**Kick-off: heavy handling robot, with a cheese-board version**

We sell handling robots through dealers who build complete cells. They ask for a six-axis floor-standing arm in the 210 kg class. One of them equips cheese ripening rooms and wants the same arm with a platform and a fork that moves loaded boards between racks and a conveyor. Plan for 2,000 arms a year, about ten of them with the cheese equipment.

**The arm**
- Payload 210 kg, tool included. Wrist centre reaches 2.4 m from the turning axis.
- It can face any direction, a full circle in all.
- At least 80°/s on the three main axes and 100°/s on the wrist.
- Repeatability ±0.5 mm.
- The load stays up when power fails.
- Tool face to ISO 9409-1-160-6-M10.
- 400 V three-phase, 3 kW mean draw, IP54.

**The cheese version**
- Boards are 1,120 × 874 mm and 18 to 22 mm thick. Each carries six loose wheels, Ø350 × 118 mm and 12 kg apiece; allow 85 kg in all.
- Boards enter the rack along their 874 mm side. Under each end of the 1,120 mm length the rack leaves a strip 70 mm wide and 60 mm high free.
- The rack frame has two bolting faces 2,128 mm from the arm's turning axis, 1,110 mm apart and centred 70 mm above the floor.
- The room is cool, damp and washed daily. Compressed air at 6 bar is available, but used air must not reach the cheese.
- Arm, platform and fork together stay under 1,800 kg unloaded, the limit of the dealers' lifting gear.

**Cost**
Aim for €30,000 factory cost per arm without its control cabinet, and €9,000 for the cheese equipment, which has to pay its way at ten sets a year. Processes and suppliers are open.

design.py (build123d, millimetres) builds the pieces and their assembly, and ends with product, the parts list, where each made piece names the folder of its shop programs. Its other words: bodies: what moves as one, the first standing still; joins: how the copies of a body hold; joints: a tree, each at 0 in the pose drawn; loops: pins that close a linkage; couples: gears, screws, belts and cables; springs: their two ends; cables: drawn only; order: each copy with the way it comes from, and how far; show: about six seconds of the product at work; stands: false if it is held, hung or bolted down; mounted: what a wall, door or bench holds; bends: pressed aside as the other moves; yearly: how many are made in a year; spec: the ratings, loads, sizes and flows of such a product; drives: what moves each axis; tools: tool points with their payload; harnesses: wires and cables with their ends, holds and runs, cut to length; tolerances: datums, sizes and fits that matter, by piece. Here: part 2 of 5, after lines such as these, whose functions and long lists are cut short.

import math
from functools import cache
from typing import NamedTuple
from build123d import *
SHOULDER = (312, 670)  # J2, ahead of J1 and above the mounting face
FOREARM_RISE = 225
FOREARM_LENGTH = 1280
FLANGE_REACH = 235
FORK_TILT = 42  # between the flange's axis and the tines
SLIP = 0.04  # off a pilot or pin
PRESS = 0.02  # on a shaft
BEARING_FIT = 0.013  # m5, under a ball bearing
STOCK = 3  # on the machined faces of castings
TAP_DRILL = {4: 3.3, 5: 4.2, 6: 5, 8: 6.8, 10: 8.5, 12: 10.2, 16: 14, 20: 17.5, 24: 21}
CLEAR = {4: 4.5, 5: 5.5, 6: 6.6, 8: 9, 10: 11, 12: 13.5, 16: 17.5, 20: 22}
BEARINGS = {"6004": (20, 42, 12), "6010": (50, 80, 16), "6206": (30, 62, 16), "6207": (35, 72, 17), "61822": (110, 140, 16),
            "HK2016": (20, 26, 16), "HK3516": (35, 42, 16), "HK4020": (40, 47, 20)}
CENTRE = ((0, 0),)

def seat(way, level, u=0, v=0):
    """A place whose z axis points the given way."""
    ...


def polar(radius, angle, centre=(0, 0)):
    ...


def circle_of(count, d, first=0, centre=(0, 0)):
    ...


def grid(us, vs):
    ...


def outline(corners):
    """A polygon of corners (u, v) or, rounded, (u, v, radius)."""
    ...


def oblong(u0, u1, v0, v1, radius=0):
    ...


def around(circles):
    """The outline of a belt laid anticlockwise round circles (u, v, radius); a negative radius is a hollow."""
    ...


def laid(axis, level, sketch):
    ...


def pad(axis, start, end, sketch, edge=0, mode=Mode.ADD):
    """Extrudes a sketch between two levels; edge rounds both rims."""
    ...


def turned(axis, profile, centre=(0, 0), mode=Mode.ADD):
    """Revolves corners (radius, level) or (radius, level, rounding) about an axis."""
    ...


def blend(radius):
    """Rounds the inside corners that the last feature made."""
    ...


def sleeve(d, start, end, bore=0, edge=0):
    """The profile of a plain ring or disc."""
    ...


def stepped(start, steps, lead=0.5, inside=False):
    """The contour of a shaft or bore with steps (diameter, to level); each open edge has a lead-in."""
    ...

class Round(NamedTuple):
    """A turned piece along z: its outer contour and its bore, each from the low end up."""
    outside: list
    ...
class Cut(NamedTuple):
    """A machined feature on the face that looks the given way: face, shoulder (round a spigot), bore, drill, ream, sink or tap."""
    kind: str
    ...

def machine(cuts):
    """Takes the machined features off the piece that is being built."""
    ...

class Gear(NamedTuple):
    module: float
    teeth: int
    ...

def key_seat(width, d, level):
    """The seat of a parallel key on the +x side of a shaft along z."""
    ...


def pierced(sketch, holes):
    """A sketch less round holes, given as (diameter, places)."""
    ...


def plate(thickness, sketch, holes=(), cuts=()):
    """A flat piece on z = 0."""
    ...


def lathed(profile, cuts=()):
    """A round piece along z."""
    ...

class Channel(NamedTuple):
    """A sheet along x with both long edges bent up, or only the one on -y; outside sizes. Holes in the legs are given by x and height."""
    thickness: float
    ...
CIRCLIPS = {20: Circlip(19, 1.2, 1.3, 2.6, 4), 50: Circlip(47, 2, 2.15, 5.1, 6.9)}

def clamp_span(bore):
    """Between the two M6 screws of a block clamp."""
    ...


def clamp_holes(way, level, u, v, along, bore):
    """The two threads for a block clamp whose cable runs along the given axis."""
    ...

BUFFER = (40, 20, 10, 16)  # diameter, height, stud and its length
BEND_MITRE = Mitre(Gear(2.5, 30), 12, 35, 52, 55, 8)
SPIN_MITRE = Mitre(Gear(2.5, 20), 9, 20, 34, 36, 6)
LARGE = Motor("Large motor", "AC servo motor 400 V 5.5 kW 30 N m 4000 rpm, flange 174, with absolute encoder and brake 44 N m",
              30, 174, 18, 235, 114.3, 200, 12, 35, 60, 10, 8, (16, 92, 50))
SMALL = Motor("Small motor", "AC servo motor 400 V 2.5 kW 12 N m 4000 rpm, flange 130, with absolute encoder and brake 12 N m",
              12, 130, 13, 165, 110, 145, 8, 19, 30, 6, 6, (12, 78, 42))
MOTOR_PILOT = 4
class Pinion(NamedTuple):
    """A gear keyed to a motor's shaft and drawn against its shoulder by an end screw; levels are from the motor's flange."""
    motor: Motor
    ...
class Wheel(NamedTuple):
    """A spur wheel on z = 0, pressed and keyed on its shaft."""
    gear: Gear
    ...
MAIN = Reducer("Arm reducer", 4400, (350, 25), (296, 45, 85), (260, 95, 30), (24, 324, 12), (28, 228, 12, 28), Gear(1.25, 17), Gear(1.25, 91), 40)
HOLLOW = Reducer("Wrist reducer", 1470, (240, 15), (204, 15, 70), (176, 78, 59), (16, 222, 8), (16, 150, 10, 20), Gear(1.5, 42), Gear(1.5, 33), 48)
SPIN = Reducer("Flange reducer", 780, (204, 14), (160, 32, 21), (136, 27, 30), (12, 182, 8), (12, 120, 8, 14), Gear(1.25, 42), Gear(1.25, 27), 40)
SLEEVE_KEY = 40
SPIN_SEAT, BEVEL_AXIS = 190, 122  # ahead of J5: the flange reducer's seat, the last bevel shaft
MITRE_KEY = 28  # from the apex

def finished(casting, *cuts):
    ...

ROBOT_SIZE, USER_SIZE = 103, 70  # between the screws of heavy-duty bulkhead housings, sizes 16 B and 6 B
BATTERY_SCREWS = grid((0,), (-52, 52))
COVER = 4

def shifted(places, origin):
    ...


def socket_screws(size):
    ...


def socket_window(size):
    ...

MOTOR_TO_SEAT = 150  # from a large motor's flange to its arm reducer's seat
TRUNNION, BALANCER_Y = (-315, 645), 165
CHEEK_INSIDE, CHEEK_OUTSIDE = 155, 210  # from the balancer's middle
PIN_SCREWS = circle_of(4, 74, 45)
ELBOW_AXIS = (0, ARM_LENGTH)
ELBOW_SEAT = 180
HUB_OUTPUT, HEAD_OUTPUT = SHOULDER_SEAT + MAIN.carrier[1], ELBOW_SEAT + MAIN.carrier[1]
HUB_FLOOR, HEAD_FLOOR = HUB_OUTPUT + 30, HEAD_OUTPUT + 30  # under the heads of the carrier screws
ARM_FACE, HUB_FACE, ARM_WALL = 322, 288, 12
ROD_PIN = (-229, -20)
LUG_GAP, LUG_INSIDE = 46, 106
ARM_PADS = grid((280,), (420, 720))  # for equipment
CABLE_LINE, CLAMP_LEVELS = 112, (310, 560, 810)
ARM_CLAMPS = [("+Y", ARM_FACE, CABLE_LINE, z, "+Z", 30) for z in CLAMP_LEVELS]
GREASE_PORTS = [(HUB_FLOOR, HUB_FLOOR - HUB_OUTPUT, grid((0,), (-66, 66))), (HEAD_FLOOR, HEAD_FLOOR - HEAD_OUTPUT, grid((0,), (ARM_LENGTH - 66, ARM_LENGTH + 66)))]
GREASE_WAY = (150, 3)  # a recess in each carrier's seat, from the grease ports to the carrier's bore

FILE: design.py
ARM_CUTS = [
    *(cut for axis, output, floor in (((0, 0), HUB_OUTPUT, HUB_FLOOR), (ELBOW_AXIS, HEAD_OUTPUT, HEAD_FLOOR)) for cut in (
        Cut("bore", "-Y", output - 7, MAIN.carrier[0], 7, [axis], GREASE_WAY[0]), Cut("face", "+Y", floor, 250, at=[axis]),
        Cut("drill", "+Y", floor, CLEAR[12], floor - output, MAIN.carrier_screws(axis)))),
    Cut("face", "+Y", HUB_FACE, 100, at=[ROD_PIN]), Cut("ream", "+Y", HUB_FACE, 40, 200, [ROD_PIN]),
    Cut("tap", "+Y", HUB_FACE, 8, 16, shifted(PIN_SCREWS, ROD_PIN)), *(clamp_holes(*c) for c in ARM_CLAMPS),
    *(Cut("tap", "+Y", floor, 8, web + 3, at) for floor, web, at in GREASE_PORTS)]
# Holes that screw the casting to the machine table
ARM_TOOLING = [Cut("drill", "-Y", HUB_OUTPUT - 7, 8.5, 100, [polar(141, a) for a in (-20, -120)]),
               Cut("drill", "-Y", HEAD_OUTPUT - 7, 8.5, 60, [polar(141, a, ELBOW_AXIS) for a in (-30, -125)])]


def arm_body(wall=0):
    """The beam between the hubs, as its side and front outlines cut it; with wall, the room inside."""
    side = [(0, 0, 174), (-1805, 470, 2000), (*ELBOW_AXIS, 160), (-465, 690, -410), (-250, 305, -200)]
    front = [(56 + wall, -200), (56 + wall, 170, 150), (225 + wall, 900, 200), (225 + wall, 1260), (ARM_FACE - wall, 1260),
             (ARM_FACE - wall, 265, 200), (HUB_FACE - wall, 145, 200), (HUB_FACE - wall, -200)]
    with BuildPart() as body:
        pad("Y", 0, 400, around([(x, z, r - wall) for x, z, r in side]))
        pad("X", -300, 300, outline(front), mode=Mode.INTERSECT)
        rims = [e for e in body.edges() if abs((e @ 0.5 - e @ 0).Z) > 0.01]
        fillet(rims, 24 - wall)
        if wall:
            pad("Z", 85, 985, oblong(-300, 300, 0, 400), mode=Mode.INTERSECT)
            turned("Y", [(0, 40), (192, 40), (192, 160, 12), (167, 166, 8), (167, 212, 12), (150, 218, 6), (150, 330), (0, 330)], mode=Mode.SUBTRACT)
            turned("Y", [(0, 200), (164, 200), (164, 282, 8), (150, 286, 5), (150, 330), (0, 330)], ELBOW_AXIS, Mode.SUBTRACT)
    return body.part


@cache
def arm_casting():
    with BuildPart() as arm:
        add(arm_body())
        turned("Y", [(0, 46), (187, 46, 3), (187, 152, 20), (170, 185), (0, 185)])  # skirt over the J2 reducer
        blend(10)
        lug = around([(*ROD_PIN, 54), (-90, -95, 40), (-70, 110, 40)])
        pad("Y", LUG_INSIDE, BALANCER_Y - LUG_GAP / 2, lug, 5)
        pad("Y", BALANCER_Y + LUG_GAP / 2, HUB_FACE - 5, lug, 8)
        blend(6)
        pad("Y", 216, 256, pierced(oblong(-300, -100, -110, 130), [(356, CENTRE), (84, [ROD_PIN])]), mode=Mode.SUBTRACT)
        turned("Y", sleeve(100, 260, HUB_FACE), ROD_PIN)
        loft([laid("X", 165, oblong(48, 225, 122, 250, 8)), laid("X", 218, oblong(48, 190, 146, 212, 8))])  # front stop block
        pad("Y", 22, 120, outline([(12, 240, 6), (112, 215, 6), (128, 280, 6), (16, 312, 6)]), 5)  # rear stop block
        blend(10)
        pad("Y", 192, 240, outline([(-85, 845, 6), (-5, 815, 6), (-5, 880, 6), (-65, 892, 6)]), 5)  # J3 stop block
        blend(10)
        for place in ARM_PADS:
            turned("X", sleeve(34, 170, 199, edge=4), place)
            blend(10)
        add(arm_body(ARM_WALL), mode=Mode.SUBTRACT)
        pad("X", 150, 188, oblong(76, 180, 156, 208, 12), mode=Mode.SUBTRACT)  # the stop blocks are cored from inside
        pad("Y", 46, 120, outline([(34, 254, 8), (98, 238, 8), (105, 266, 8), (36, 286, 8)]), mode=Mode.SUBTRACT)
        for way, level, x, z, _, bore in ARM_CLAMPS:
            pad("Y", level - 24, level - 6, oblong(x - 34, x + 34, z - 12, z + 12, 10))
        for z in (435, 685):  # core holes, under the cable guard
            turned("Y", sleeve(50, ARM_FACE - 20, ARM_FACE), (CABLE_LINE, z), Mode.SUBTRACT)
        turned("Y", [(0, 40), (178, 40), (178, 146, 3), (153, 146), (152, HUB_OUTPUT - 7, 4), (0, HUB_OUTPUT - 7)], mode=Mode.SUBTRACT)
        turned("Y", [(0, 215), (151, 215), (151, HEAD_OUTPUT - 7, 2), (0, HEAD_OUTPUT - 7)], ELBOW_AXIS, Mode.SUBTRACT)
        for axis, output, floor in (((0, 0), HUB_OUTPUT, HUB_FLOOR), (ELBOW_AXIS, HEAD_OUTPUT, HEAD_FLOOR)):
            turned("Y", [(0, floor), (130, floor, 4), (134, 330), (0, 330)], axis, Mode.SUBTRACT)
            turned("Y", sleeve(GREASE_WAY[0], output - 10, output + GREASE_WAY[1], edge=2), axis, Mode.SUBTRACT)
    return arm.part


def make_lower_arm():
    return finished(arm_casting(), ARM_TOOLING, ARM_CUTS)


# ---------------------------------------------------------------- balancer: trunnions along y at the origin, the rod toward +z
CAN_REAR, CAN_MOUTH, CAN_BORE = -240, 292, 254
CAN_BOSS, DRAIN_BOSS = CHEEK_INSIDE - 2, (156, 0, -75)
HEAD_SCREWS, END_SCREWS = circle_of(8, 276, 22.5), circle_of(4, 112)
CAN_CUTS = [Cut("face", "+Z", CAN_MOUTH, 298, opening=246), Cut("bore", "+Z", CAN_MOUTH, CAN_BORE + 4, 6, opening=246), Cut("tap", "+Z", CAN_MOUTH, 10, 22, HEAD_SCREWS),
            Cut("bore", "+Y", CAN_BOSS, 47, 22), Cut("bore", "-Y", -CAN_BOSS, 47, 22)]
CAN_TOOLING = [Cut("tap", "-Z", CAN_REAR - 6, 6, 22, END_SCREWS)]
CAN_HEAD = Round(stepped(-60, [(70, -5), (CAN_BORE + 4 - 0.1, 0), (296, 22)], 1), stepped(-60, [(46, 22)], inside=True))
CAN_HEAD_CUTS = [Cut("drill", "+Z", 22, CLEAR[10], 22, HEAD_SCREWS), Cut("drill", "+Z", 22, 6, 27, [(50, 0)])]  # the small hole is the vent
PISTON_HOME = -196  # the spring face of the piston with the rod fully in
ROD_HOME = math.dist(SHOULDER, TRUNNION) - math.hypot(*ROD_PIN)
EYE_NECK = 76
ROD_LENGTH = round(ROD_HOME - EYE_NECK - PISTON_HOME)
PISTON = Round(stepped(-20, [(248, 0), (136, 8)], 1), stepped(-20, [(CLEAR[20], 0), (40, 8)], inside=True))
ROD = Round(stepped(0, [(40 - SLIP, ROD_LENGTH), (24, ROD_LENGTH + 32)], 1))
ROD_CUTS = [Cut("tap", "-Z", 0, 20, 36)]
EYE_WIDTH, EYE_BEARINGS = LUG_GAP - 4, (-20.5, 0.5)
EYE_CUTS = [Cut("bore", "+Y", EYE_WIDTH / 2, 47, EYE_WIDTH + 1), Cut("sink", "-Z", -EYE_NECK, 25, 6), Cut("tap", "-Z", -EYE_NECK, 24, 38)]
SPRINGS = {"Outer spring": (26, 246, 6.25, 505), "Inner spring": (20, 178, 9, 512)}  # wire, outside, active coils, free length
TRUNNION_PIN = Round(stepped(-78, [(40 - SLIP, CAN_BOSS - CHEEK_OUTSIDE + 0.5), (50 - SLIP, 0), (98, 12)], 1))
ROD_END_PIN = Round(stepped(-180, [(40 - SLIP, 0), (98, 12)], 1))
PIN_CUTS = [Cut("sink", "+Z", 12, 15, 6, PIN_SCREWS), Cut("drill", "+Z", 12, CLEAR[8], 12, PIN_SCREWS)]


@cache
def can_casting():
    with BuildPart() as can:
        turned("Z", [(0, CAN_REAR - 6), (68, CAN_REAR - 6), (72, CAN_REAR), (140, CAN_REAR, 32), (140, 215, 20), (149, 235, 20), (149, CAN_MOUTH), (0, CAN_MOUTH)])
        turned("Y", sleeve(84, -CAN_BOSS, CAN_BOSS, edge=4))
        blend(10)
        turned("X", sleeve(36, 100, DRAIN_BOSS[0], edge=6), DRAIN_BOSS[1:])
        blend(6)
        turned("Z", [(0, -250), (45, -250), (45, CAN_REAR + 13), (CAN_BORE / 2, CAN_REAR + 13, 12), (CAN_BORE / 2, 300), (0, 300)], mode=Mode.SUBTRACT)
    return can.part


def make_balancer_can():
    return finished(can_casting(), CAN_TOOLING, CAN_CUTS)


def make_balancer_end_cover():
    return plate(COVER, Face(Wire.make_circle(66)), [(CLEAR[6], END_SCREWS)])


def eye_outline():
    return around([(0, 0, 40), (-21, 4 - EYE_NECK, 4), (21, 4 - EYE_NECK, 4)])


def make_rod_eye():
    with BuildPart() as eye:
        pad("Y", -EYE_WIDTH / 2, EYE_WIDTH / 2, eye_outline())
        machine(EYE_CUTS)
    return eye.part


def make_spring(name):
    wire, outside, *_ = SPRINGS[name]
    return lathed(sleeve(outside, 0, SPRING_LENGTH, outside - 2 * wire))


# ---------------------------------------------------------------- elbow housing and forearm: J3 at the origin
FOREARM_AXIS = (0, FOREARM_RISE)
GEARBOX_REAR, GEARBOX_FRONT, GEARBOX_FLOOR, GEARBOX_TOP = 130, 245, 150, 385
ELBOW_MOTOR = ELBOW_SEAT - MOTOR_TO_SEAT
ROLL_SEAT = 950  # the J4 reducer's seat
DRIVE_WHEEL, DRIVE_PINION = Gear(2, 80), Gear(2, 20)
WRIST_MOTORS = {joint: polar(100, angle, FOREARM_AXIS) for joint, angle in (("J4", 45), ("J5", 135), ("J6", 217))}
WHEEL_LEVELS = {"J6": 152, "J5": 174, "J4": 196}
WHEELS = {"J6": Wheel(DRIVE_WHEEL, 16, 20, 6), "J5": Wheel(DRIVE_WHEEL, 16, 35, 8), "J4": Wheel(DRIVE_WHEEL, 16, 50, 8, (66, 34))}
PINIONS = {joint: Pinion(SMALL, DRIVE_PINION, x - GEARBOX_REAR - 1, x - GEARBOX_REAR + 17, [(33, x - GEARBOX_REAR - 1)], screw)
           for (joint, x), screw in zip(WHEEL_LEVELS.items(), (20, 45, 65))}
FOREARM_SCREWS = circle_of(12, 236, 15, FOREARM_AXIS)
FOREARM_FLANGE, FOREARM_PILOT = 268, 182
MOTOR_WALL, JUNCTION_WALL, JUNCTION_FACE, JUNCTION_PADS = 156, GEARBOX_FRONT - 14, GEARBOX_FRONT - 4, -128
AIR_OUTLETS, USER_OUTLET, OUTLET_SCREWS, OUTLET_PLATE = grid((-53,), (24, -13)), (53, 22), grid((-90, 113), (-52, 58)), 4
EQUIPMENT_LEVELS = (-46, 62)
STAY_FACE, STAY_SCREWS = 150, grid((200,), (262, 318))
BRIDGE_SCREWS = grid((155, 215), (-70, 70))
ELBOW_CLAMP = ("-X", GEARBOX_REAR, 22, 122, "-Z", 25)
ELBOW_SIDE, STOP_BLOCK, STOP_SCREWS = 166, (40, 90), (46, 76)  # J3 stops: size and length; screws from the buffer's end
STOP_PLACES = ((214, -36, 0), (42, 209, 96))  # that end, and the lean from upright about y, of the forward and the backward stop
STOP_THREADS = [polar(distance, 90 - lean, (x, z)) for x, z, lean in STOP_PLACES for distance in STOP_SCREWS]
STOP_BLOCK_CUTS = [Cut("tap", "-Z", 0, BUFFER[2], BUFFER[3] + 3), Cut("drill", "+Y", STOP_BLOCK[0] / 2, CLEAR[12], STOP_BLOCK[0] + 5, grid((0,), STOP_SCREWS)),
                   Cut("sink", "+Y", STOP_BLOCK[0] / 2, 20, 13, grid((0,), STOP_SCREWS))]
GEARBOX_PORTS = ("-Y", -138, [(188, 152), (170, 281)])  # grease in and out
ELBOW_CUTS = [
    Cut("tap", "+Y", ELBOW_SIDE, 12, 20, STOP_THREADS), Cut("tap", *GEARBOX_PORTS[:2], 8, 38, GEARBOX_PORTS[2]),
    Cut("face", "+Y", ELBOW_SEAT, 368, opening=286), Cut("bore", "+Y", ELBOW_SEAT, MAIN.body[0], 20, opening=MAIN.body[0]),
    Cut("face", "-Y", ELBOW_MOTOR, 242, opening=70), Cut("bore", "-Y", ELBOW_MOTOR, LARGE.pilot, MOTOR_PILOT, opening=70),
    Cut("face", "+X", GEARBOX_FRONT, 283, at=[FOREARM_AXIS], opening=170), Cut("bore", "+X", GEARBOX_FRONT, FOREARM_PILOT, 6, [FOREARM_AXIS], 170),
    Cut("bore", "+X", GEARBOX_FLOOR, 42 - PRESS, 12, [FOREARM_AXIS]), Cut("sink", "+X", GEARBOX_FLOOR - 12, 34, 2, [FOREARM_AXIS]),  # tight, since this bearing locates the J6 shaft
    Cut("face", "-X", GEARBOX_REAR, 178, at=list(WRIST_MOTORS.values()), opening=46), Cut("bore", "-X", GEARBOX_REAR, SMALL.pilot, MOTOR_PILOT, list(WRIST_MOTORS.values()), 46),
    Cut("tap", "+Y", ELBOW_SEAT, 12, 24, MAIN.case_screws()), Cut("tap", "-Y", ELBOW_MOTOR, 12, 20, LARGE.screws()),
    Cut("tap", "+X", GEARBOX_FRONT, 12, 19, FOREARM_SCREWS), Cut("tap", "-X", GEARBOX_REAR, 8, 14, [p for c in WRIST_MOTORS.values() for p in SMALL.screws(c)]),
    Cut("tap", "+Z", GEARBOX_TOP, 8, 16, BRIDGE_SCREWS), Cut("tap", "+Y", STAY_FACE, 8, 16, STAY_SCREWS),
    Cut("tap", "-Y", JUNCTION_PADS, 8, 20, grid((172,), EQUIPMENT_LEVELS)), Cut("tap", "+X", JUNCTION_FACE, 6, 12, OUTLET_SCREWS), clamp_holes(*ELBOW_CLAMP)]
JUNCTION_VENTS = grid((220,), EQUIPMENT_LEVELS)
ELBOW_PORTS, PORT_FACE = [polar(128, a) for a in (180, 270)], 52
# Holes that screw the casting to the machine table
ELBOW_TOOLING = [Cut("tap", "-Y", PORT_FACE, 8, 14, ELBOW_PORTS), Cut("drill", "-Y", PORT_FACE, TAP_DRILL[8], 62, ELBOW_PORTS), Cut("drill", "+Y", 166, 8.5, 20, JUNCTION_VENTS),
                 Cut("tap", "-Y", JUNCTION_PADS, 8, 20, JUNCTION_VENTS), Cut("drill", "+X", JUNCTION_FACE, 6.6, 16, [(15, -51), (15, 62), (-89, 3)]),
                 Cut("drill", "+X", MOTOR_WALL, 6.6, MOTOR_WALL - GEARBOX_REAR + 6, [(0, 376)])]


def gearbox_body():
    """The drum round the wrist's drive gears, the wall behind it that carries their motors, and the junction box below."""
    with BuildPart() as body:
        pad("X", GEARBOX_REAR + 2, JUNCTION_FACE, outline([(-122, -85, 24), (ELBOW_SIDE, -85, 24), (ELBOW_SIDE, 100, 40), (110, 170, 20), (-95, 170, 20), (-122, 95, 40)]), 12)
        turned("X", [(0, GEARBOX_REAR + 1), (141, GEARBOX_REAR + 1), (141, GEARBOX_FRONT), (0, GEARBOX_FRONT)], FOREARM_AXIS)
        pad("X", GEARBOX_REAR, MOTOR_WALL, outline([(-154, 92, 16), (STAY_FACE - 6, 92, 16), (STAY_FACE - 6, GEARBOX_TOP, 40), (-144, GEARBOX_TOP, 40),
                                                    (-144, 262, 60), (-154, 232, 60)]), 6)
        for side in (-1, 1):  # ribs under the valve bridge
            pad("Z", 330, GEARBOX_TOP, around([(x, side * abs(y), 14) for x, y in BRIDGE_SCREWS[::2]]))
        for x, z in STAY_SCREWS:
            pad("Y", 90, STAY_FACE, around([(MOTOR_WALL - 6, z, 13), (x, z, 15)]), 3)
        for x, z in GEARBOX_PORTS[2]:
            pad("Y", GEARBOX_PORTS[1], -100, around([(MOTOR_WALL - 8, z, 13), (x, z, 12)]), 3)
        for z in EQUIPMENT_LEVELS:
            pad("Y", JUNCTION_PADS, -112, around([(172, z, 11), (220, z, 11)]), 2)
    return body.part


@cache
def elbow_casting():
    with BuildPart() as housing:
        turned("Y", [(0, 45), (112, 45, 12), (140, 85, 40), (160, 140, 10), (184, 146, 6), (184, ELBOW_SEAT), (0, ELBOW_SEAT)])
        pad("Y", ELBOW_MOTOR, 100, oblong(-90, 90, -90, 90, 16))
        blend(10)
        add([seat("+Y", 0, *place) * lathed(sleeve(30, 122, 160, edge=5)) for place in MAIN.case_screws()[::2]])
        blend(10)
        for place in ELBOW_PORTS:
            turned("Y", sleeve(26, PORT_FACE, 110, edge=3), place)
        add(gearbox_body())
        pad("Y", 124, 156, outline([(20, -150, 10), (150, -80, 10), (165, 80, 10), (222, 80, 10), (222, 150, 30), (166, 226, 10), (116, 226, 10), (20, 150, 10)]), 8)  # neck
        pad("Y", 134, ELBOW_SIDE, around([(*p, 19) for p in (STOP_THREADS[3], STOP_THREADS[2], (70, 160), (110, 140))]), 3)  # seat of the backward stop
        turned("Y", [(0, 20), (40, 20), (40, 62), (98, 62, 10), (118, 90), (151, 130), (151, 157), (146, 163), (0, 163)], mode=Mode.SUBTRACT)
        turned("X", [(0, GEARBOX_FLOOR), (129, GEARBOX_FLOOR, 6), (129, 215, 4), (87, 215), (87, 250), (0, 250)], FOREARM_AXIS, Mode.SUBTRACT)  # gear room
        pad("X", -190, -182, oblong(130, 190, -40, 40), mode=Mode.SUBTRACT)  # datum flat
        for place in WRIST_MOTORS.values():
            turned("X", sleeve(56, 120, 160), place, Mode.SUBTRACT)
        turned("X", sleeve(22, 200, 221), WRIST_MOTORS["J4"], Mode.SUBTRACT)  # for the head of the pinion's screw
        pad("X", GEARBOX_REAR - 1, JUNCTION_WALL, outline([(-110, -73, 10), (72, -73, 10), (72, 82, 10), (-112, 82, 10)]), mode=Mode.SUBTRACT)  # junction room
        pad("Z", -73, 82, outline([(140, 60), (JUNCTION_WALL, 60), (JUNCTION_WALL, 150, 8), (186, 150, 8), (166, 124, 20), (142, 96, 20)]), mode=Mode.SUBTRACT)
        pad("X", MOTOR_WALL, JUNCTION_WALL - 14, outline([(-111, 60), (-20, 60), (-20, 82), (-70, 100, 60), (-99, 124, 3), (-111, 92, 20)]), mode=Mode.SUBTRACT)  # up under the drum
        pad("X", JUNCTION_WALL - 1, GEARBOX_FRONT, oblong(-78, 100, -40, 52, 10), mode=Mode.SUBTRACT)  # behind the outlet plate
    return housing.part


def make_elbow_housing():
    return finished(elbow_casting(), ELBOW_TOOLING, ELBOW_CUTS)


OUTLET_CUTS = [Cut("tap", "+Z", OUTLET_PLATE, 4, 6, shifted(socket_screws(USER_SIZE), USER_OUTLET))]


def make_outlet_plate():
    rim = oblong(-101, 124, -63, 69, 8) - Pos(*USER_OUTLET) * socket_window(USER_SIZE)
    return plate(OUTLET_PLATE, rim.faces()[0], [(CLEAR[6], OUTLET_SCREWS), (16.5, AIR_OUTLETS)], OUTLET_CUTS)


def make_stop_block():
    half = STOP_BLOCK[0] / 2
    return plate(STOP_BLOCK[1], oblong(-half, half, -half, half), cuts=STOP_BLOCK_CUTS)


FOREARM_PADS, FOREARM_PAD_TOP = (415, 585, 755), 86
FOREARM_ROOT, FOREARM_NECK = (79, 335), (73, 850)  # the ends of the tube: radius and level
FOREARM_WALLS = (19, 15)  # at the root and at the neck: the wall thickens toward the elbow flange, which feeds it
SHAFT_RETAINERS = circle_of(3, 94)  # screws whose washers hold the bearing of the J4 shaft
ROLL_SEAL, SEAL_WALL = (50, 68, 8), (906, 916, 58)  # the seal that keeps the grease in the J4 reducer; its wall: from, to, bore
ROLL_PORTS = ("+Y", 112, grid((925,), (-62, 62)))  # grease in and out
FOREARM_CUTS = [
    Cut("face", "-X", GEARBOX_FRONT - 5, FOREARM_PILOT + 8, opening=64), Cut("shoulder", "-X", GEARBOX_FRONT, 254, 5, opening=FOREARM_PILOT - SLIP),
    Cut("bore", "-X", GEARBOX_FRONT - 5, 80, 16, opening=64),
    Cut("face", "+X", ROLL_SEAT, 242, opening=194), Cut("bore", "+X", ROLL_SEAT, HOLLOW.body[0], HOLLOW.body[1] + 1, opening=176),
    Cut("bore", "+X", SEAL_WALL[1], *ROLL_SEAL[1:], opening=SEAL_WALL[2]), Cut("tap", *ROLL_PORTS[:2], 8, 14, ROLL_PORTS[2]), Cut("drill", *ROLL_PORTS[:2], TAP_DRILL[8], 54, ROLL_PORTS[2]),
    Cut("drill", "-X", GEARBOX_FRONT, CLEAR[12], FOREARM_FLANGE - GEARBOX_FRONT, shifted(FOREARM_SCREWS, (0, -FOREARM_RISE))),
    Cut("tap", "+X", ROLL_SEAT, 8, 18, HOLLOW.case_screws()), Cut("tap", "+Z", FOREARM_PAD_TOP, 8, 12, grid(FOREARM_PADS, (-24, 24))),
    Cut("tap", "-X", GEARBOX_FRONT - 5, 6, 14, SHAFT_RETAINERS)]
# Holes that screw the casting to the machine table
FOREARM_TOOLING = [Cut("drill", "+X", FOREARM_FLANGE, 6.6, FOREARM_FLANGE - GEARBOX_FRONT + STOCK, circle_of(6, 266, 30))]


@cache
def forearm_casting():
    rear, front, bore = SEAL_WALL
    core_root, core_neck = ((radius - wall, level) for (radius, level), wall in zip((FOREARM_ROOT, FOREARM_NECK), FOREARM_WALLS))
    with BuildPart() as forearm:
        turned("X", [(0, GEARBOX_FRONT - 5), ((FOREARM_PILOT - SLIP) / 2, GEARBOX_FRONT - 5), ((FOREARM_PILOT - SLIP) / 2, GEARBOX_FRONT), (126, GEARBOX_FRONT),
                     (127, GEARBOX_FRONT + 1.5), (140, GEARBOX_FRONT + 1.5),
                     (140, FOREARM_FLANGE, 4), (103, FOREARM_FLANGE, 6), (*FOREARM_ROOT, 150), (*FOREARM_NECK, 70), (121, 912, 25), (121, ROLL_SEAT), (0, ROLL_SEAT)])
        for x in FOREARM_PADS:
            pad("Z", 40, FOREARM_PAD_TOP, around([(x, -24, 16), (x, 24, 16)]), 3)
            blend(4)
        for place in ROLL_PORTS[2]:
            turned("Y", sleeve(20, 75, ROLL_PORTS[1], edge=2), place)
        turned("X", [(0, 230), (34, 230), (34, 276), (76, 276, 8), (*core_root, 100), (*core_neck, 80), (90, rear, 6), (bore / 2, rear), (bore / 2, front),
                     (90, front, 4), (90, 960), (0, 960)], mode=Mode.SUBTRACT)
    return forearm.part


def make_forearm():
    return finished(forearm_casting(), FOREARM_TOOLING, FOREARM_CUTS)


class Shaft(NamedTuple):
    """One of the three concentric drive shafts; levels are along the forearm from J3."""
    d: float
    bore: float
    start: float
    end: float
    keys: tuple  # width and level, at the rear and at the front
    over: float = PRESS


SHAFTS = {"J6": Shaft(20, 0, GEARBOX_FLOOR - 12, FOREARM_LENGTH - 19, ((6, WHEEL_LEVELS["J6"] + 8), (6, FOREARM_LENGTH - MITRE_KEY)), BEARING_FIT),
          "J5": Shaft(35, 25, WHEEL_LEVELS["J5"] - 1, FOREARM_LENGTH - 38, ((8, WHEEL_LEVELS["J5"] + 8), (8, FOREARM_LENGTH - 47))),
          "J4": Shaft(50, 39, WHEEL_LEVELS["J4"] - 1, ROLL_SEAT + 60, ((8, WHEEL_LEVELS["J4"] + 25), (14, ROLL_SEAT + SLEEVE_KEY)))}
CAGE, CAGE_SPACER = 17, 30  # two needle cages and the bush between them carry the overhung J6 mitre
NEEDLE_SEATS = (SHAFTS["J5"].start, SHAFTS["J5"].end - 2 * CAGE - CAGE_SPACER)
NEEDLE_CUTS = {"J4": [Cut("ream", "-Z", SHAFTS["J4"].start, *BEARINGS["HK3516"][1:])],
               "J5": [Cut("ream", "-Z", SHAFTS["J5"].start, 26, 16), Cut("ream", "+Z", SHAFTS["J5"].end, 26, 2 * CAGE + CAGE_SPACER)]}
# Two circlips pass the J6 mitre's thrust to the bearing in the elbow, where a shim is chosen to set the backlash; a third keeps the J4 sun gear in mesh
SPIN_SHIM = 0.5
GROOVES = {"J4": [ROLL_SEAT - HOLLOW.body[1] - 1.5], "J6": [GEARBOX_FLOOR + SPIN_SHIM, FOREARM_LENGTH - SPIN_MITRE.back - CIRCLIPS[20].thickness]}


def make_drive_shaft(joint):
    s = SHAFTS[joint]
    with BuildPart() as shaft:
        turned("Z", [(s.bore / 2, s.start), *stepped(s.start, [(s.d + s.over, s.end)], 0.3), (s.bore / 2, s.end)])
        for width, level in s.keys:
            key_seat(width, s.d, level)
        machine(NEEDLE_CUTS.get(joint, []))
        for level in GROOVES.get(joint, []):
            turned("Z", sleeve(s.d + 1, level, level + CIRCLIPS[s.d].groove_width, CIRCLIPS[s.d].groove), mode=Mode.SUBTRACT)
    return shaft.part


# ---------------------------------------------------------------- wrist and yoke: the wrist centre at the origin
ROLL_OUTPUT = ROLL_SEAT + HOLLOW.carrier[1] - FOREARM_LENGTH
BEND_SEAT = -150
BEND_OUTPUT = BEND_SEAT + HOLLOW.carrier[1]
WRIST_FLANGE = 23  # under the carrier screws
BARREL_END = 52
BEND_SCREWS = [p for p in HOLLOW.carrier_screws() if p[0] > -30]  # the neck covers the others
NECK_SEAT, NECK_COLLAR = -177, (92, 12)
WRIST_PORT, WRIST_OUTLET = ("-Y", -62, [(-128, 0)]), ("+Z", 65, CENTRE)  # grease in and out
# The spacer is a cartridge for the two bearings of the J5 shaft: the front one backs the mitre, and the collar passes its thrust to the J4 reducer
_, NECK_BORE, NECK_WIDTH = BEARINGS["6207"]
NECK_BEARINGS = (ROLL_OUTPUT + 1, -BEND_MITRE.back - NECK_WIDTH)

BEARING_SPACER = Round(stepped(ROLL_OUTPUT, [(NECK_COLLAR[0] - SLIP, ROLL_OUTPUT + NECK_COLLAR[1] - 0.2), (80 - SLIP, -BEND_MITRE.back)]),
                       stepped(ROLL_OUTPUT, [(NECK_BORE, NECK_BEARINGS[0] + NECK_WIDTH), (65, NECK_BEARINGS[1]), (NECK_BORE, -BEND_MITRE.back)], inside=True))
WRIST_CUTS = [
    Cut("tap", *WRIST_PORT[:2], 8, 23, WRIST_PORT[2]), Cut("tap", *WRIST_OUTLET[:2], 8, 26, WRIST_OUTLET[2]),
    Cut("bore", "-X", ROLL_OUTPUT - 5, HOLLOW.carrier[0], 5, opening=84), Cut("bore", "-X", ROLL_OUTPUT, *NECK_COLLAR, opening=84), Cut("bore", "-X", NECK_SEAT, 80, 37, opening=80),
    Cut("bore", "-Y", BEND_OUTPUT - 5, HOLLOW.carrier[0], 5, opening=70), Cut("bore", "-Y", BEND_OUTPUT, 80, 22, opening=80),
    Cut("bore", "+Y", BARREL_END, 62, 16, opening=54),
    Cut("drill", "-X", ROLL_OUTPUT, CLEAR[10], WRIST_FLANGE, HOLLOW.carrier_screws()), Cut("drill", "-Y", BEND_OUTPUT, CLEAR[10], WRIST_FLANGE, BEND_SCREWS)]
# Holes that screw the casting to the machine table
WRIST_TOOLING = [Cut("drill", "-Y", BEND_OUTPUT - 5, 6.6, 29, [polar(97, a) for a in (-135, -45, 45, 135)])]


@cache
def wrist_casting():
    heads = ROLL_OUTPUT + WRIST_FLANGE
    with BuildPart() as wrist:
        turned("X", [(0, ROLL_OUTPUT - 5), (105, ROLL_OUTPUT - 5), (105, heads + 7, 4), (87, heads + 7), (85, heads), (66, heads), (65, -190, 60), (58, -160, 60), (58, 0), (0, 0)])
        pad("Z", -70, 70, outline([(-222, 70), (-195, BARREL_END, 30), (10, BARREL_END), (10, 70)]), mode=Mode.SUBTRACT)  # the yoke swings past this flat
        turned("Y", [(0, BEND_OUTPUT - 5), (105, BEND_OUTPUT - 5), (105, BEND_OUTPUT + WRIST_FLANGE, 6), (63, BEND_OUTPUT + WRIST_FLANGE, 3), (62, BARREL_END, 4), (0, BARREL_END)])
        blend(2.5)
        pad("Z", -59, 59, oblong(-150, -105, -22, 22, 6))  # pads for the zero marks
        turned("Y", sleeve(20, WRIST_PORT[1], -45, edge=2), *WRIST_PORT[2])
        turned("Z", sleeve(20, 50, WRIST_OUTLET[1], edge=2), *WRIST_OUTLET[2])
        pad("Y", 103, 110, oblong(-270, -200, -30, 30), mode=Mode.SUBTRACT)  # datum flat
        turned("X", [(0, -260), (44, -260), (43, NECK_SEAT), (37, NECK_SEAT), (37, NECK_SEAT + 34), (42, NECK_SEAT + 36), (42, -34), (30, -20), (0, -20)], mode=Mode.SUBTRACT)
        turned("Y", [(0, -54), (37, -54), (43, -50), (43, 26, 8), (28, 26), (28, 60), (0, 60)], mode=Mode.SUBTRACT)
    return wrist.part


def make_bearing_spacer():
    return lathed(BEARING_SPACER.profile)


def make_wrist_housing():
    return finished(wrist_casting(), WRIST_TOOLING, WRIST_CUTS)


RING_FACE, RING_INSIDE = BEND_SEAT + HOLLOW.flange[1], -98
CASE_INSIDE, CASE_FLOOR, CASE_FACE = BARREL_END + 3, 84, 125
CROSS_GEAR, IDLER = Wheel(Gear(2, 30), 16, 20, 6), Wheel(Gear(2, 31), 20, 26)
CROSS_GEAR_LEVEL, IDLER_AXIS = 88, (BEVEL_AXIS / 2, 0)
CASE_SCREWS = [(-50, 0), (-10, 50), (-10, -50), (66, 56), (66, -56), (170, 68), (170, -68)]
IDLER_SCREWS = circle_of(3, 44)
GEAR_COVER = 8
SPIN_PORTS, SPIN_PORT_FACE = grid((-62,), (-28, 28)), 118  # grease in and out
RETAINERS = grid((22, BEVEL_AXIS - 22), (-31.5, 31.5))  # screws whose washers hold the outer rings against the mitres' thrust
YOKE_CUTS = [
    Cut("tap", "+Y", CASE_FLOOR, 6, 12, RETAINERS),
    Cut("face", "-Y", RING_FACE, 242, opening=194), Cut("bore", "-Y", RING_FACE, HOLLOW.body[0], RING_INSIDE - RING_FACE + 1, opening=HOLLOW.body[0]),
    Cut("face", "+X", SPIN_SEAT, 206, opening=150), Cut("bore", "+X", SPIN_SEAT, SPIN.body[0], SPIN.body[1] + 1, opening=SPIN.body[0] - 8),
    Cut("bore", "+Y", CASE_FLOOR, 62, CASE_FLOOR - CASE_INSIDE + 1, opening=62), Cut("bore", "+Y", CASE_FLOOR, 62, CASE_FLOOR - SPIN_MITRE.back, [(BEVEL_AXIS, 0)], 54),
    Cut("bore", "+Y", CASE_FLOOR, 20, 12, [IDLER_AXIS]), Cut("face", "+Y", CASE_FACE, 280, at=[(74, 0)]),
    Cut("tap", "+X", SPIN_SEAT, 8, 18, SPIN.case_screws()), Cut("tap", "+Y", CASE_FACE, 6, 14, CASE_SCREWS)]
# Holes that screw the casting to the machine table
YOKE_TOOLING = [Cut("tap", "-Y", RING_FACE - STOCK, 8, RING_INSIDE - RING_FACE + 2 * STOCK, HOLLOW.case_screws()),
                *(Cut("drill", way, level, TAP_DRILL[6], 38, CASE_SCREWS[:5]) for way, level in (("-Y", CASE_INSIDE), ("+Y", CASE_FACE + STOCK))),
                Cut("drill", "+X", SPIN_SEAT - 4, 6.6, 56, grid((-86,), (-68, 68))), Cut("tap", "-X", SPIN_PORT_FACE, 8, 34, SPIN_PORTS)]
BEVEL_SHAFT = Round(stepped(19, [(20 + PRESS, SPIN_MITRE.back), (30 + BEARING_FIT, BARREL_END), (36, CASE_FLOOR - 16), (30 + BEARING_FIT, CROSS_GEAR_LEVEL), (20 + PRESS, CROSS_GEAR_LEVEL + 18)]))
BEVEL_KEYS = [(6, 20, MITRE_KEY), (6, 20, CROSS_GEAR_LEVEL + 8.5)]
BEND_SHAFT = Round(stepped(38, [(35 + PRESS, BEND_MITRE.back), (50 + PRESS, 140)]))
BEND_KEYS = [(8, 35, 47), (14, 50, -BEND_SEAT - SLEEVE_KEY)]
IDLER_PIN = Round(stepped(CASE_FLOOR - 11, [(20 - SLIP, CASE_FLOOR + 20.6), (30, CASE_FACE + GEAR_COVER), (58, CASE_FACE + GEAR_COVER + 8)]))
IDLER_PIN_CUTS = [Cut("drill", "+Z", CASE_FACE + GEAR_COVER + 8, CLEAR[6], 8, IDLER_SCREWS)]
WRIST_CAP = Round([(119, 0), (120, 1), (120, 12), (118, 14), (103, 14), (101, 21), (92, 25)], [(103, 0), (102, 1), (102, 16), (0, 16), (0, 25)])
CAP_PORTS, COVER_PORTS = ("+Z", 25, grid((-70, 70), (0,))), grid((-20, BEVEL_AXIS + 20), (0,))  # grease in and out, for the J5 reducer and the cross gears
WRIST_CAP_CUTS = [Cut("drill", "+Z", 14, CLEAR[8], 14, HOLLOW.case_screws()), Cut("tap", *CAP_PORTS[:2], 8, 12, CAP_PORTS[2])]


def gear_case_outline(inset=0):
    return around([(0, 0, 66 - inset), (166, -68, 20 - inset), (166, 68, 20 - inset)])


@cache
def yoke_casting():
    with BuildPart() as yoke:
        pad("Y", CASE_INSIDE, CASE_FACE, gear_case_outline(), 4)
        pad("Y", RING_FACE + 2, RING_INSIDE, around([(0, 0, 123), (145, -62, 22), (145, 62, 22)]), 5)
        turned("Y", sleeve(241, RING_FACE, RING_FACE + 12))
        pad("X", 140, SPIN_SEAT - 4.5, outline([(-122, -78, 14), (0, -100, 100), (100, -84, 14), (100, 84, 14), (0, 100, 100), (-122, 78, 14)]), 9)  # bridge
        blend(10)
        turned("X", [(0, 102), (32, 102, 20), (103, 152, 16), (103, SPIN_SEAT), (0, SPIN_SEAT)])
        turned("Y", [(0, -30), (39, -30, 30), (39, 70), (0, 70)], (BEVEL_AXIS, 0))
        blend(10)
        for place in SPIN_PORTS:
            turned("X", sleeve(20, SPIN_PORT_FACE, 145, edge=2), place)
        pad("X", -130, -121, oblong(-140, -90, -40, 40), mode=Mode.SUBTRACT)  # datum flat
        turned("X", [(0, 148), (77, 148, 4), (77, 195), (0, 195)], mode=Mode.SUBTRACT)
        pad("Y", CASE_FLOOR, 130, around([(0, 0, 38), (22, -31.5, 11), (BEVEL_AXIS - 22, -31.5, 11), (BEVEL_AXIS, 0, 38), (BEVEL_AXIS - 22, 31.5, 11), (22, 31.5, 11)]), mode=Mode.SUBTRACT)
        turned("X", sleeve(58, BEVEL_AXIS - 4, 170), mode=Mode.SUBTRACT)
        turned("Y", sleeve(56, 4, 90), (BEVEL_AXIS, 0), Mode.SUBTRACT)
        pad("X", 138, 156, oblong(10, 79, -18, 18, 3), mode=Mode.SUBTRACT)  # window between the two cores
    return yoke.part


def make_wrist_yoke():
    return finished(yoke_casting(), YOKE_TOOLING, YOKE_CUTS)


GEAR_COVER_CUTS = [Cut("tap", "+Z", GEAR_COVER, 6, GEAR_COVER + 2, shifted(IDLER_SCREWS, IDLER_AXIS)), Cut("tap", "+Z", GEAR_COVER, 8, GEAR_COVER + 3, COVER_PORTS)]


def make_gear_cover():
    return plate(GEAR_COVER, gear_case_outline(2), [(CLEAR[6], CASE_SCREWS), (30.5, [IDLER_AXIS])], GEAR_COVER_CUTS)


# The tool face is ISO 9409-1-160-6-M10.
FLANGE_BACK = SPIN_SEAT + SPIN.carrier[1] - FLANGE_REACH
TOOL_SCREWS, TOOL_DOWEL = circle_of(6, 160), (0, 80)
TOOL_FLANGE = Round(stepped(FLANGE_BACK - 4, [(200, 0)], 1), stepped(FLANGE_BACK - 4, [(SPIN.carrier[0], FLANGE_BACK), (60, -8), (100, 0)], inside=True))
TOOL_FLANGE_CUTS = [Cut("sink", "+Z", 0, 14, 9, SPIN.carrier_screws()), Cut("drill", "+Z", 0, CLEAR[8], -FLANGE_BACK, SPIN.carrier_screws()),
                    Cut("tap", "+Z", 0, 10, 25, TOOL_SCREWS), Cut("ream", "+Z", 0, 10, 22, [TOOL_DOWEL])]


# ---------------------------------------------------------------- cable stay, valve bridge, side plates and hose guide on the elbow
STAY_ORIGIN, STAY_CLAMP = (230, 242, 245), (45, 70)
CABLE_STAY = Channel(6, 90, 2 * (STAY_ORIGIN[1] - STAY_FACE), 60, [], [(CLEAR[8], [(z - STAY_ORIGIN[2], STAY_ORIGIN[0] - x) for x, z in STAY_SCREWS])],
                     [clamp_holes("+Z", 6, *STAY_CLAMP, "+Y", 30)], both=False)
GUARD_START = CLAMP_LEVELS[0] - 25
CABLE_GUARD = Channel(2, CLAMP_LEVELS[-1] + 25 - GUARD_START, 76, 38, [(CLEAR[6], grid([z - GUARD_START for z in CLAMP_LEVELS], (-clamp_span(30) / 2, clamp_span(30) / 2)))],
                      windows=[(x, x + 170, -18, 18, 6) for x in (65, 315)])
BRIDGE_REAR = 15
VALVE_ISLAND, VALVE_SCREWS, VALVE_ROWS = (45, -72), grid((0,), (-52, 52)), (-32, -11, 11, 32)
RETRACTOR, RETRACTOR_SCREWS, REEL = (45, 95), grid((0,), (-28, 28)), (80, 34, 47)  # the reel: diameter, width, height of its axis
SIDE_PLATE_SCREWS, SIDE_PLATE_Z = grid((45, 125), (0,)), 452
BACKING_SCREWS, BACKING = grid((22, 363), (-80, 80)), 5
LOOP_CLAMP = ("+Y", -188, 18, 52, "-X", 25)  # inside the right leg, at its rear edge, where the fork hose's storage loop starts
BRIDGE = Channel(6, 225, 388, 90, [(CLEAR[8], shifted(BRIDGE_SCREWS, (-BRIDGE_REAR, 0)))], [],
                 [Cut("tap", "+Z", 6, 6, 8, shifted(VALVE_SCREWS, VALVE_ISLAND) + shifted(RETRACTOR_SCREWS, RETRACTOR)), clamp_holes("-Y", -194, *LOOP_CLAMP[2:]),
                  *(Cut("tap", way, level, 6, 8, shifted(SIDE_PLATE_SCREWS, (0, SIDE_PLATE_Z - GEARBOX_TOP))) for way, level in (("+Y", 194), ("-Y", -194)))])
SIDE_PLATE = Channel(3, 385, 220, 18, [(CLEAR[6], SIDE_PLATE_SCREWS + BACKING_SCREWS)])
GUIDE = (42, 4, 150, 1058, 476)  # diameter, wall, from, to, height
FIN = 6


def make_backing_plate():
    return plate(BACKING, oblong(6, SIDE_PLATE.length - 6, -100, 100, 8), [(10.6, SIDE_PLATE_SCREWS + BACKING_SCREWS)])  # it floats on steel sleeves


def make_guide_fin():
    foot, top = GEARBOX_TOP + BRIDGE.thickness, GUIDE[4] - GUIDE[0] / 2
    return plate(FIN, outline([(GUIDE[2] + 14, foot), (250, foot, 20), (615, top - 10, 3), (615, top), (GUIDE[2] + 14, top)]))


GUSSETS = (170, 232)


def make_guide_gusset():
    foot, top = GEARBOX_TOP + BRIDGE.thickness, GUIDE[4] - GUIDE[0] / 2 - 2
    return plate(FIN, outline([(FIN / 2, foot), (58, foot), (58, foot + 8, 3), (12, top, 3), (FIN / 2, top)]))


def make_guide_tube():
    d, wall, start, end, _ = GUIDE
    return lathed(sleeve(d, start, end, d - 2 * wall))


CUFF, CUFF_GRIP, BAND = GUIDE[0] + 8, 36, 12  # the cuff's diameter and its length on the tube; the width of its band clamp
BUNDLE, BELL = 25.5, 38  # the blue hose across; the radius of the bell mouths over which it bends


def flare(throat, rim, level):
    """The corners of a bell mouth's section, from its rim at the given level in to its throat."""
    angle = math.acos(1 - (rim - throat) / 2 / BELL)
    return [(rim / 2 + 1.5, level + 1.5 / math.tan(angle), 0.5), (throat / 2, level - (rim - throat) / 2 / math.tan(angle), BELL)]


def make_tube_cuff(grip):
    """It sits over the tube's end, which is at z = 0, and the hose slides through it."""
    tube, bore, throat = GUIDE[0] / 2 - 0.1, GUIDE[0] / 2 - GUIDE[1] - 0.1, BUNDLE + 4
    return lathed([(tube, -grip), (CUFF / 2, -grip, 1), *flare(throat, CUFF - 3, 15), (throat / 2, -16, BELL), (bore - 1, -34), (bore, -34), (bore, 0), (tube, 0)])


def make_band_clamp():
    with BuildPart() as band:
        turned("Z", sleeve(CUFF + 1.4, 0, BAND, CUFF - 0.2))
        pad("Y", -9, 9, oblong(CUFF / 2, CUFF / 2 + 10, 0.5, BAND - 0.5, 3))  # the worm's housing
        pad("Y", 9, 17, outline(circle_of(6, 8, centre=(CUFF / 2 + 5.5, BAND / 2))))
    return band.part


def make_hose_retractor():
    d, width, height = REEL
    with BuildPart() as retractor:
        pad("Z", 0, 4, oblong(-20, 20, -37, 37, 5))
        pad("Z", 4, 20, oblong(-20, 20, -14, 14))
        turned("Y", sleeve(d, -width / 2, width / 2, edge=6), (0, height))
        turned("X", sleeve(12, 0, d / 2, edge=2), (0, height + d / 2 - 8))  # the cord's outlet
        machine([Cut("drill", "+Z", 4, CLEAR[6], 4, RETRACTOR_SCREWS)])
    return retractor.part


def make_valve_island():
    with BuildPart() as island:
        pad("Z", 0, 10, oblong(-40, 40, -60, 60, 4))
        pad("Z", 10, 32, oblong(-40, 40, -43, 43))
        for y in VALVE_ROWS:
            pad("Z", 32, 62, oblong(-36, 36, y - 9, y + 9, 2))
        machine([Cut("drill", "+Z", 10, CLEAR[6], 10, VALVE_SCREWS)])
    return island.part


# ---------------------------------------------------------------- sockets, battery box and fittings: the wall on z = 0, the outside toward +z
SOCKET_BACK, SOCKET_MOUTH = -14, 29


def make_panel_socket(size):
    half = size / 2
    with BuildPart() as socket:
        pad("Z", 0, 4, oblong(-half - 5, half + 5, -21.5, 21.5, 4))
        pad("Z", 4, SOCKET_MOUTH, oblong(5 - half, half - 5, -21, 21, 4))
        pad("Z", SOCKET_BACK, 0, oblong(10.5 - half, half - 10.5, -17, 17, 3))
        pad("Z", 14, SOCKET_MOUTH, oblong(8.5 - half, half - 8.5, -17.5, 17.5, 2), mode=Mode.SUBTRACT)
        pad("Z", 14, SOCKET_MOUTH, oblong(18 - half, half - 18, -13.5, 13.5, 2))  # the contact insert
        machine([Cut("drill", "+Z", 4, CLEAR[4], 4, socket_screws(size))])
    return socket.part


CELL = (33, 61)  # IEC R20
CELL_PLACES = grid((-17.5, 17.5), (-17.5, 17.5))


def make_battery_box():
    with BuildPart() as box:
        pad("Z", 0, 4, oblong(-48, 48, -64, 64, 12))
        pad("Z", -CELL[1] + 1, 0, oblong(-37, 37, -37, 37, 10))
        machine([Cut("drill", "+Z", 4, 34.4, CELL[1], CELL_PLACES), Cut("drill", "+Z", 4, CLEAR[4], 4, BATTERY_SCREWS)])
    return box.part


def make_battery_lid():
    with BuildPart() as lid:
        pad("Z", 4, 12, oblong(-48, 48, -64, 64, 12), 1.5)
        machine([Cut("drill", "+Z", 12, CLEAR[4], 8, BATTERY_SCREWS)])
    return lid.part


def make_air_fitting():
    """A push-in union that passes through a wall."""
    with BuildPart() as fitting:
        pad("Z", 0, 7, outline(circle_of(6, 22 / math.cos(math.pi / 6))))
        turned("Z", sleeve(16, -20, 20))
        turned("Z", sleeve(6, -20, 20), mode=Mode.SUBTRACT)
    return fitting.part


def make_nut(thread, flats, height=5):
    return plate(height, outline(circle_of(6, flats / math.cos(math.pi / 6))), [(thread, CENTRE)])


def make_lip_seal(shaft, outside, width):
    lip, rim = shaft / 2, outside / 2
    return lathed([(rim, 0), (rim, width), (lip + 0.2, width), (lip - 0.1, width / 4), (lip + 2, width / 6), (lip + 3, 0.75 * width), (rim - 3, 0.75 * width), (rim - 3, 0)])


# ---------------------------------------------------------------- fork: the flange's centre at the origin, the tines along x
ADAPTER, FORK_SCREWS = 15, grid((-132, 132), (-35, 35))
ADAPTER_CUTS = [Cut("ream", "+Z", ADAPTER, 10, ADAPTER, [TOOL_DOWEL])]
FORK_PLATE_CUTS = [Cut("tap", "+Z", ADAPTER, 12, ADAPTER + 4, FORK_SCREWS)]
CENTRING_RING = Round(stepped(-7.5, [(100 - SLIP, ADAPTER - 0.5)], 1), stepped(-7.5, [(80, ADAPTER - 0.5)], inside=True))
CROSS_BEAM = (80, 6, 88, -78)  # size, wall, x, z
TINE = (40, 4, -68, 1170, -138)  # size, wall, from, to, z
TINE_Y, CHEEK, CHEEK_GAP, RIB, RIB_Y = 523, 6, 60, 10, 105
BEAM_STUB, BEAM_CAP = 16, 3  # the beam runs on through the outer cheek, and is capped
BEAM_HALF = TINE_Y + CHEEK_GAP / 2 + CHEEK + BEAM_STUB
BEAM_TOP = CROSS_BEAM[3] + CROSS_BEAM[0] / 2
TINE_TOP, TINE_FOOT = TINE[4] + TINE[0] / 2, TINE[4] - TINE[0] / 2
CHEEK_ENDS = (-62, 218)
CYLINDER_FACE, CYLINDER_Z, CYLINDER_LENGTH, STROKE = 112, -8, 265, 160
CYLINDER_SCREWS = grid((-19, 19), (-19, 19))  # ISO 15552, bore 40
CYLINDER_PORTS, PORT_MOUTH = {"out": 16 - CYLINDER_LENGTH, "in": -16}, 46
BOARD = (366, 1240, 560, 20)  # from, to, half width, thickness
CHEESE, CHEESE_PLACES = (350, 118), grid((640, 1060), (-365, 0, 365))
# Each jaw rides on a profile rail on its tine, which takes the clamping force and all moments; the rod only pushes and pulls
JAW_BACK, JAW = CYLINDER_FACE + 30, (65, 100, 8, 56)  # an angle: foot, upright, wall, width
RAIL = (15, 12.5, 140, 364)  # width, height, from, to; its front end is the board's back stop
RAIL_SCREWS = grid([RAIL[2] + 22 + 60 * k for k in range(4)], (0,))
CARRIAGE, CARRIAGE_X = (57, 34, 24), JAW_BACK + 32  # length, width, height above the tine
CARRIAGE_SCREWS = grid((CARRIAGE_X - 13, CARRIAGE_X + 13), (-13, 13))
LEAF, LEAF_RADIUS = 0.8, 4
LEAF_RUNS = ((67, -12), (45, 37), (30, 0))  # straight length, and the bend that follows it
LEAF_SCREWS = shifted(CARRIAGE_SCREWS, (-JAW_BACK, 0))
JAW_FOOT = TINE_TOP + CARRIAGE[2] + LEAF
JAW_CUTS = [Cut("drill", "-Y", 0, CLEAR[4], JAW[2], shifted(LEAF_SCREWS, (0, JAW[3] / 2))),
            Cut("drill", "-X", 0, CLEAR[8], JAW[2], [(CYLINDER_Z - JAW_FOOT, JAW[3] / 2)])]
JAW_SENSOR, SENSOR_LENGTH, SENSOR_GAP = (198, round(JAW_FOOT + JAW[2] / 2)), 30, 1  # it sees the foot of the jaw when that is home
CHEEK_CUTS = [Cut("tap", "+Z", CHEEK, 12, CHEEK + 2, [JAW_SENSOR], fine=1)]
TINE_CUTS = [Cut("tap", "+Y", TINE[0] / 2, 4, TINE[1] + 2, [(y, x - TINE[2]) for x, y in RAIL_SCREWS]),
             *(Cut("drill", way, side * TINE[0] / 2, 7, TINE[1] + 1, grid((0,), (234 - TINE[2], 284 - TINE[2]))) for way, side in (("+X", 1), ("-X", -1)))]  # for flushing


def adapter_outline():
    return outline([(x, y, 14) for x, y in ((150, -55), (150, 55), (52, 100), (-52, 100), (-150, 55), (-150, -55), (-52, -100), (52, -100))])


def make_fork_adapter():
    return plate(ADAPTER, adapter_outline(), [(CLEAR[10], TOOL_SCREWS), (CLEAR[12], FORK_SCREWS), (100.4, CENTRE)], ADAPTER_CUTS)


def make_fork_plate():
    return plate(ADAPTER, adapter_outline(), [(20, TOOL_SCREWS), (70, CENTRE)], FORK_PLATE_CUTS)


def make_fork_rib():
    size, _, x, z = CROSS_BEAM
    root = polar(2 * ADAPTER, -FORK_TILT)
    return plate(RIB, outline([polar(-62, 90 - FORK_TILT, root), (x - size / 2, z - 26), (x - size / 2, BEAM_TOP), (x + 26, BEAM_TOP), polar(56, 90 - FORK_TILT, root)]))


def beam_outline(grow=0):
    size, wall, *_ = CROSS_BEAM
    return oblong(*(side * (size / 2 + grow) for side in (-1, 1, -1, 1)), 2 * wall + grow)


def make_fork_cheek():
    rear, front = CHEEK_ENDS
    rim = outline([(rear, TINE_FOOT), (front, TINE_FOOT), (front, -78, 18), (140, -19, 20), (28, -19, 20), (rear, -110, 8)])
    windows = [Pos(*CROSS_BEAM[2:]) * beam_outline(0.2), outline([(-10, -110, 4), (22, -94, 4), (22, -58, 4), (-10, -80, 4)]), around([(143, -88, 4), (143, -68, 4)])]
    return plate(CHEEK, rim.cut(*windows).faces()[0], [(8, [(160, -92)])], CHEEK_CUTS)


def make_fork_sole():
    half = CHEEK_GAP / 2 + 2 * CHEEK
    return plate(CHEEK, oblong(TINE[2] - 4, CHEEK_ENDS[1] + 6, -half, half, 6))


def make_beam_cap():
    return plate(BEAM_CAP, beam_outline(-1.5))


# The mast carries the hose over the wrist: it rises from its clamp on the post, and its mouth looks back toward the guide tube.
MAST, MAST_WALL, MAST_RADIUS, MAST_SLOPE = 42, 2, 84, 67
MAST_LEG, MAST_NECK, MAST_TAIL = 450, 20, 17  # its straight lengths before and after the bend, and what stands out under the clamp
MAST_Y, MAST_CLAMP, POST = -15, (203, -14), 8
HOSE_POST_CUTS = [Cut("tap", "+Z", POST, 6, POST + 2, circle_of(2, clamp_span(MAST), 90 - MAST_SLOPE, MAST_CLAMP))]


def make_hose_post():
    size, _, x, z = CROSS_BEAM
    head = lambda along, across: (*polar(across, 90 - MAST_SLOPE, polar(along, -MAST_SLOPE, MAST_CLAMP)), 8)
    return plate(POST, outline([(x + size / 2, z - 10), head(15, 40), head(-15, 40), head(-15, -40), (x + size / 2, BEAM_TOP - 14)]), cuts=HOSE_POST_CUTS)


def make_hose_mast():
    with BuildPart() as mast:
        with BuildLine(Plane.XZ):
            leg = Line((0, 0), (0, MAST_LEG))
            knee = JernArc(leg @ 1, leg % 1, MAST_RADIUS, MAST_SLOPE)
            Line(knee @ 1, knee @ 1 + (knee % 1) * MAST_NECK)
        with BuildSketch():
            Circle(MAST / 2)
            Circle(MAST / 2 - MAST_WALL, mode=Mode.SUBTRACT)
        sweep()
    return mast.part


def make_hose_gland():
    """It sits over the mast's mouth, which is at z = 0, and grips the hose there."""
    tube, bore = MAST / 2 - 0.1, MAST / 2 - MAST_WALL - 0.1
    return lathed([(tube, -MAST_NECK), (MAST / 2 + 2, -MAST_NECK, 1), *flare(BUNDLE, MAST + 1, 15), (BUNDLE / 2, -MAST_NECK, 1), (bore, -MAST_NECK), (bore, 0), (tube, 0)])


CYLINDER_PLATE_CUTS = [Cut("drill", "+Z", RIB, CLEAR[6], RIB, CYLINDER_SCREWS)]


def make_cylinder_plate():
    half = CHEEK_GAP / 2
    return plate(RIB, outline([(-half, BEAM_TOP - CYLINDER_Z), (half, BEAM_TOP - CYLINDER_Z), (half, half, 5), (-half, half, 5)]), [(35.6, CENTRE)], CYLINDER_PLATE_CUTS)


def make_clamp_cylinder_barrel():
    with BuildPart() as barrel:
        for start in (-CYLINDER_LENGTH, -32):
            pad("Z", start, start + 32, oblong(-27, 27, -27, 27, 6))
        turned("Z", sleeve(47, -CYLINDER_LENGTH, 0))
        for place in CYLINDER_SCREWS:
            turned("Z", sleeve(14, -CYLINDER_LENGTH, 0), place)
        turned("Z", sleeve(35, 0, 20))
        for level in CYLINDER_PORTS.values():  # push-in fittings with throttles
            pad("X", 27, 33, outline(circle_of(6, 19.6, centre=(0, level))))
            turned("X", sleeve(16, 30, PORT_MOUTH, edge=1.5), (0, level))
        turned("Z", [(0, 20), (8.03, 20), (8.03, -36), (20, -36), (20, -56 - STROKE), (0, -56 - STROKE)], mode=Mode.SUBTRACT)
        machine([Cut("drill", "+Z", 0, 6, 16, CYLINDER_SCREWS)])
    return barrel.part


def make_clamp_cylinder_rod():
    tip = JAW_BACK - CYLINDER_FACE
    return lathed(Round(stepped(-56 - STROKE, [(39.9, -36 - STROKE), (16, tip)])).profile, [Cut("drill", "+Z", tip, 8, 18)])


def make_clamp_jaw():
    foot, upright, wall, width = JAW
    return plate(width, outline([(0, 0), (foot, 0), (foot, wall), (wall, wall), (wall, upright), (0, upright)]), cuts=JAW_CUTS)
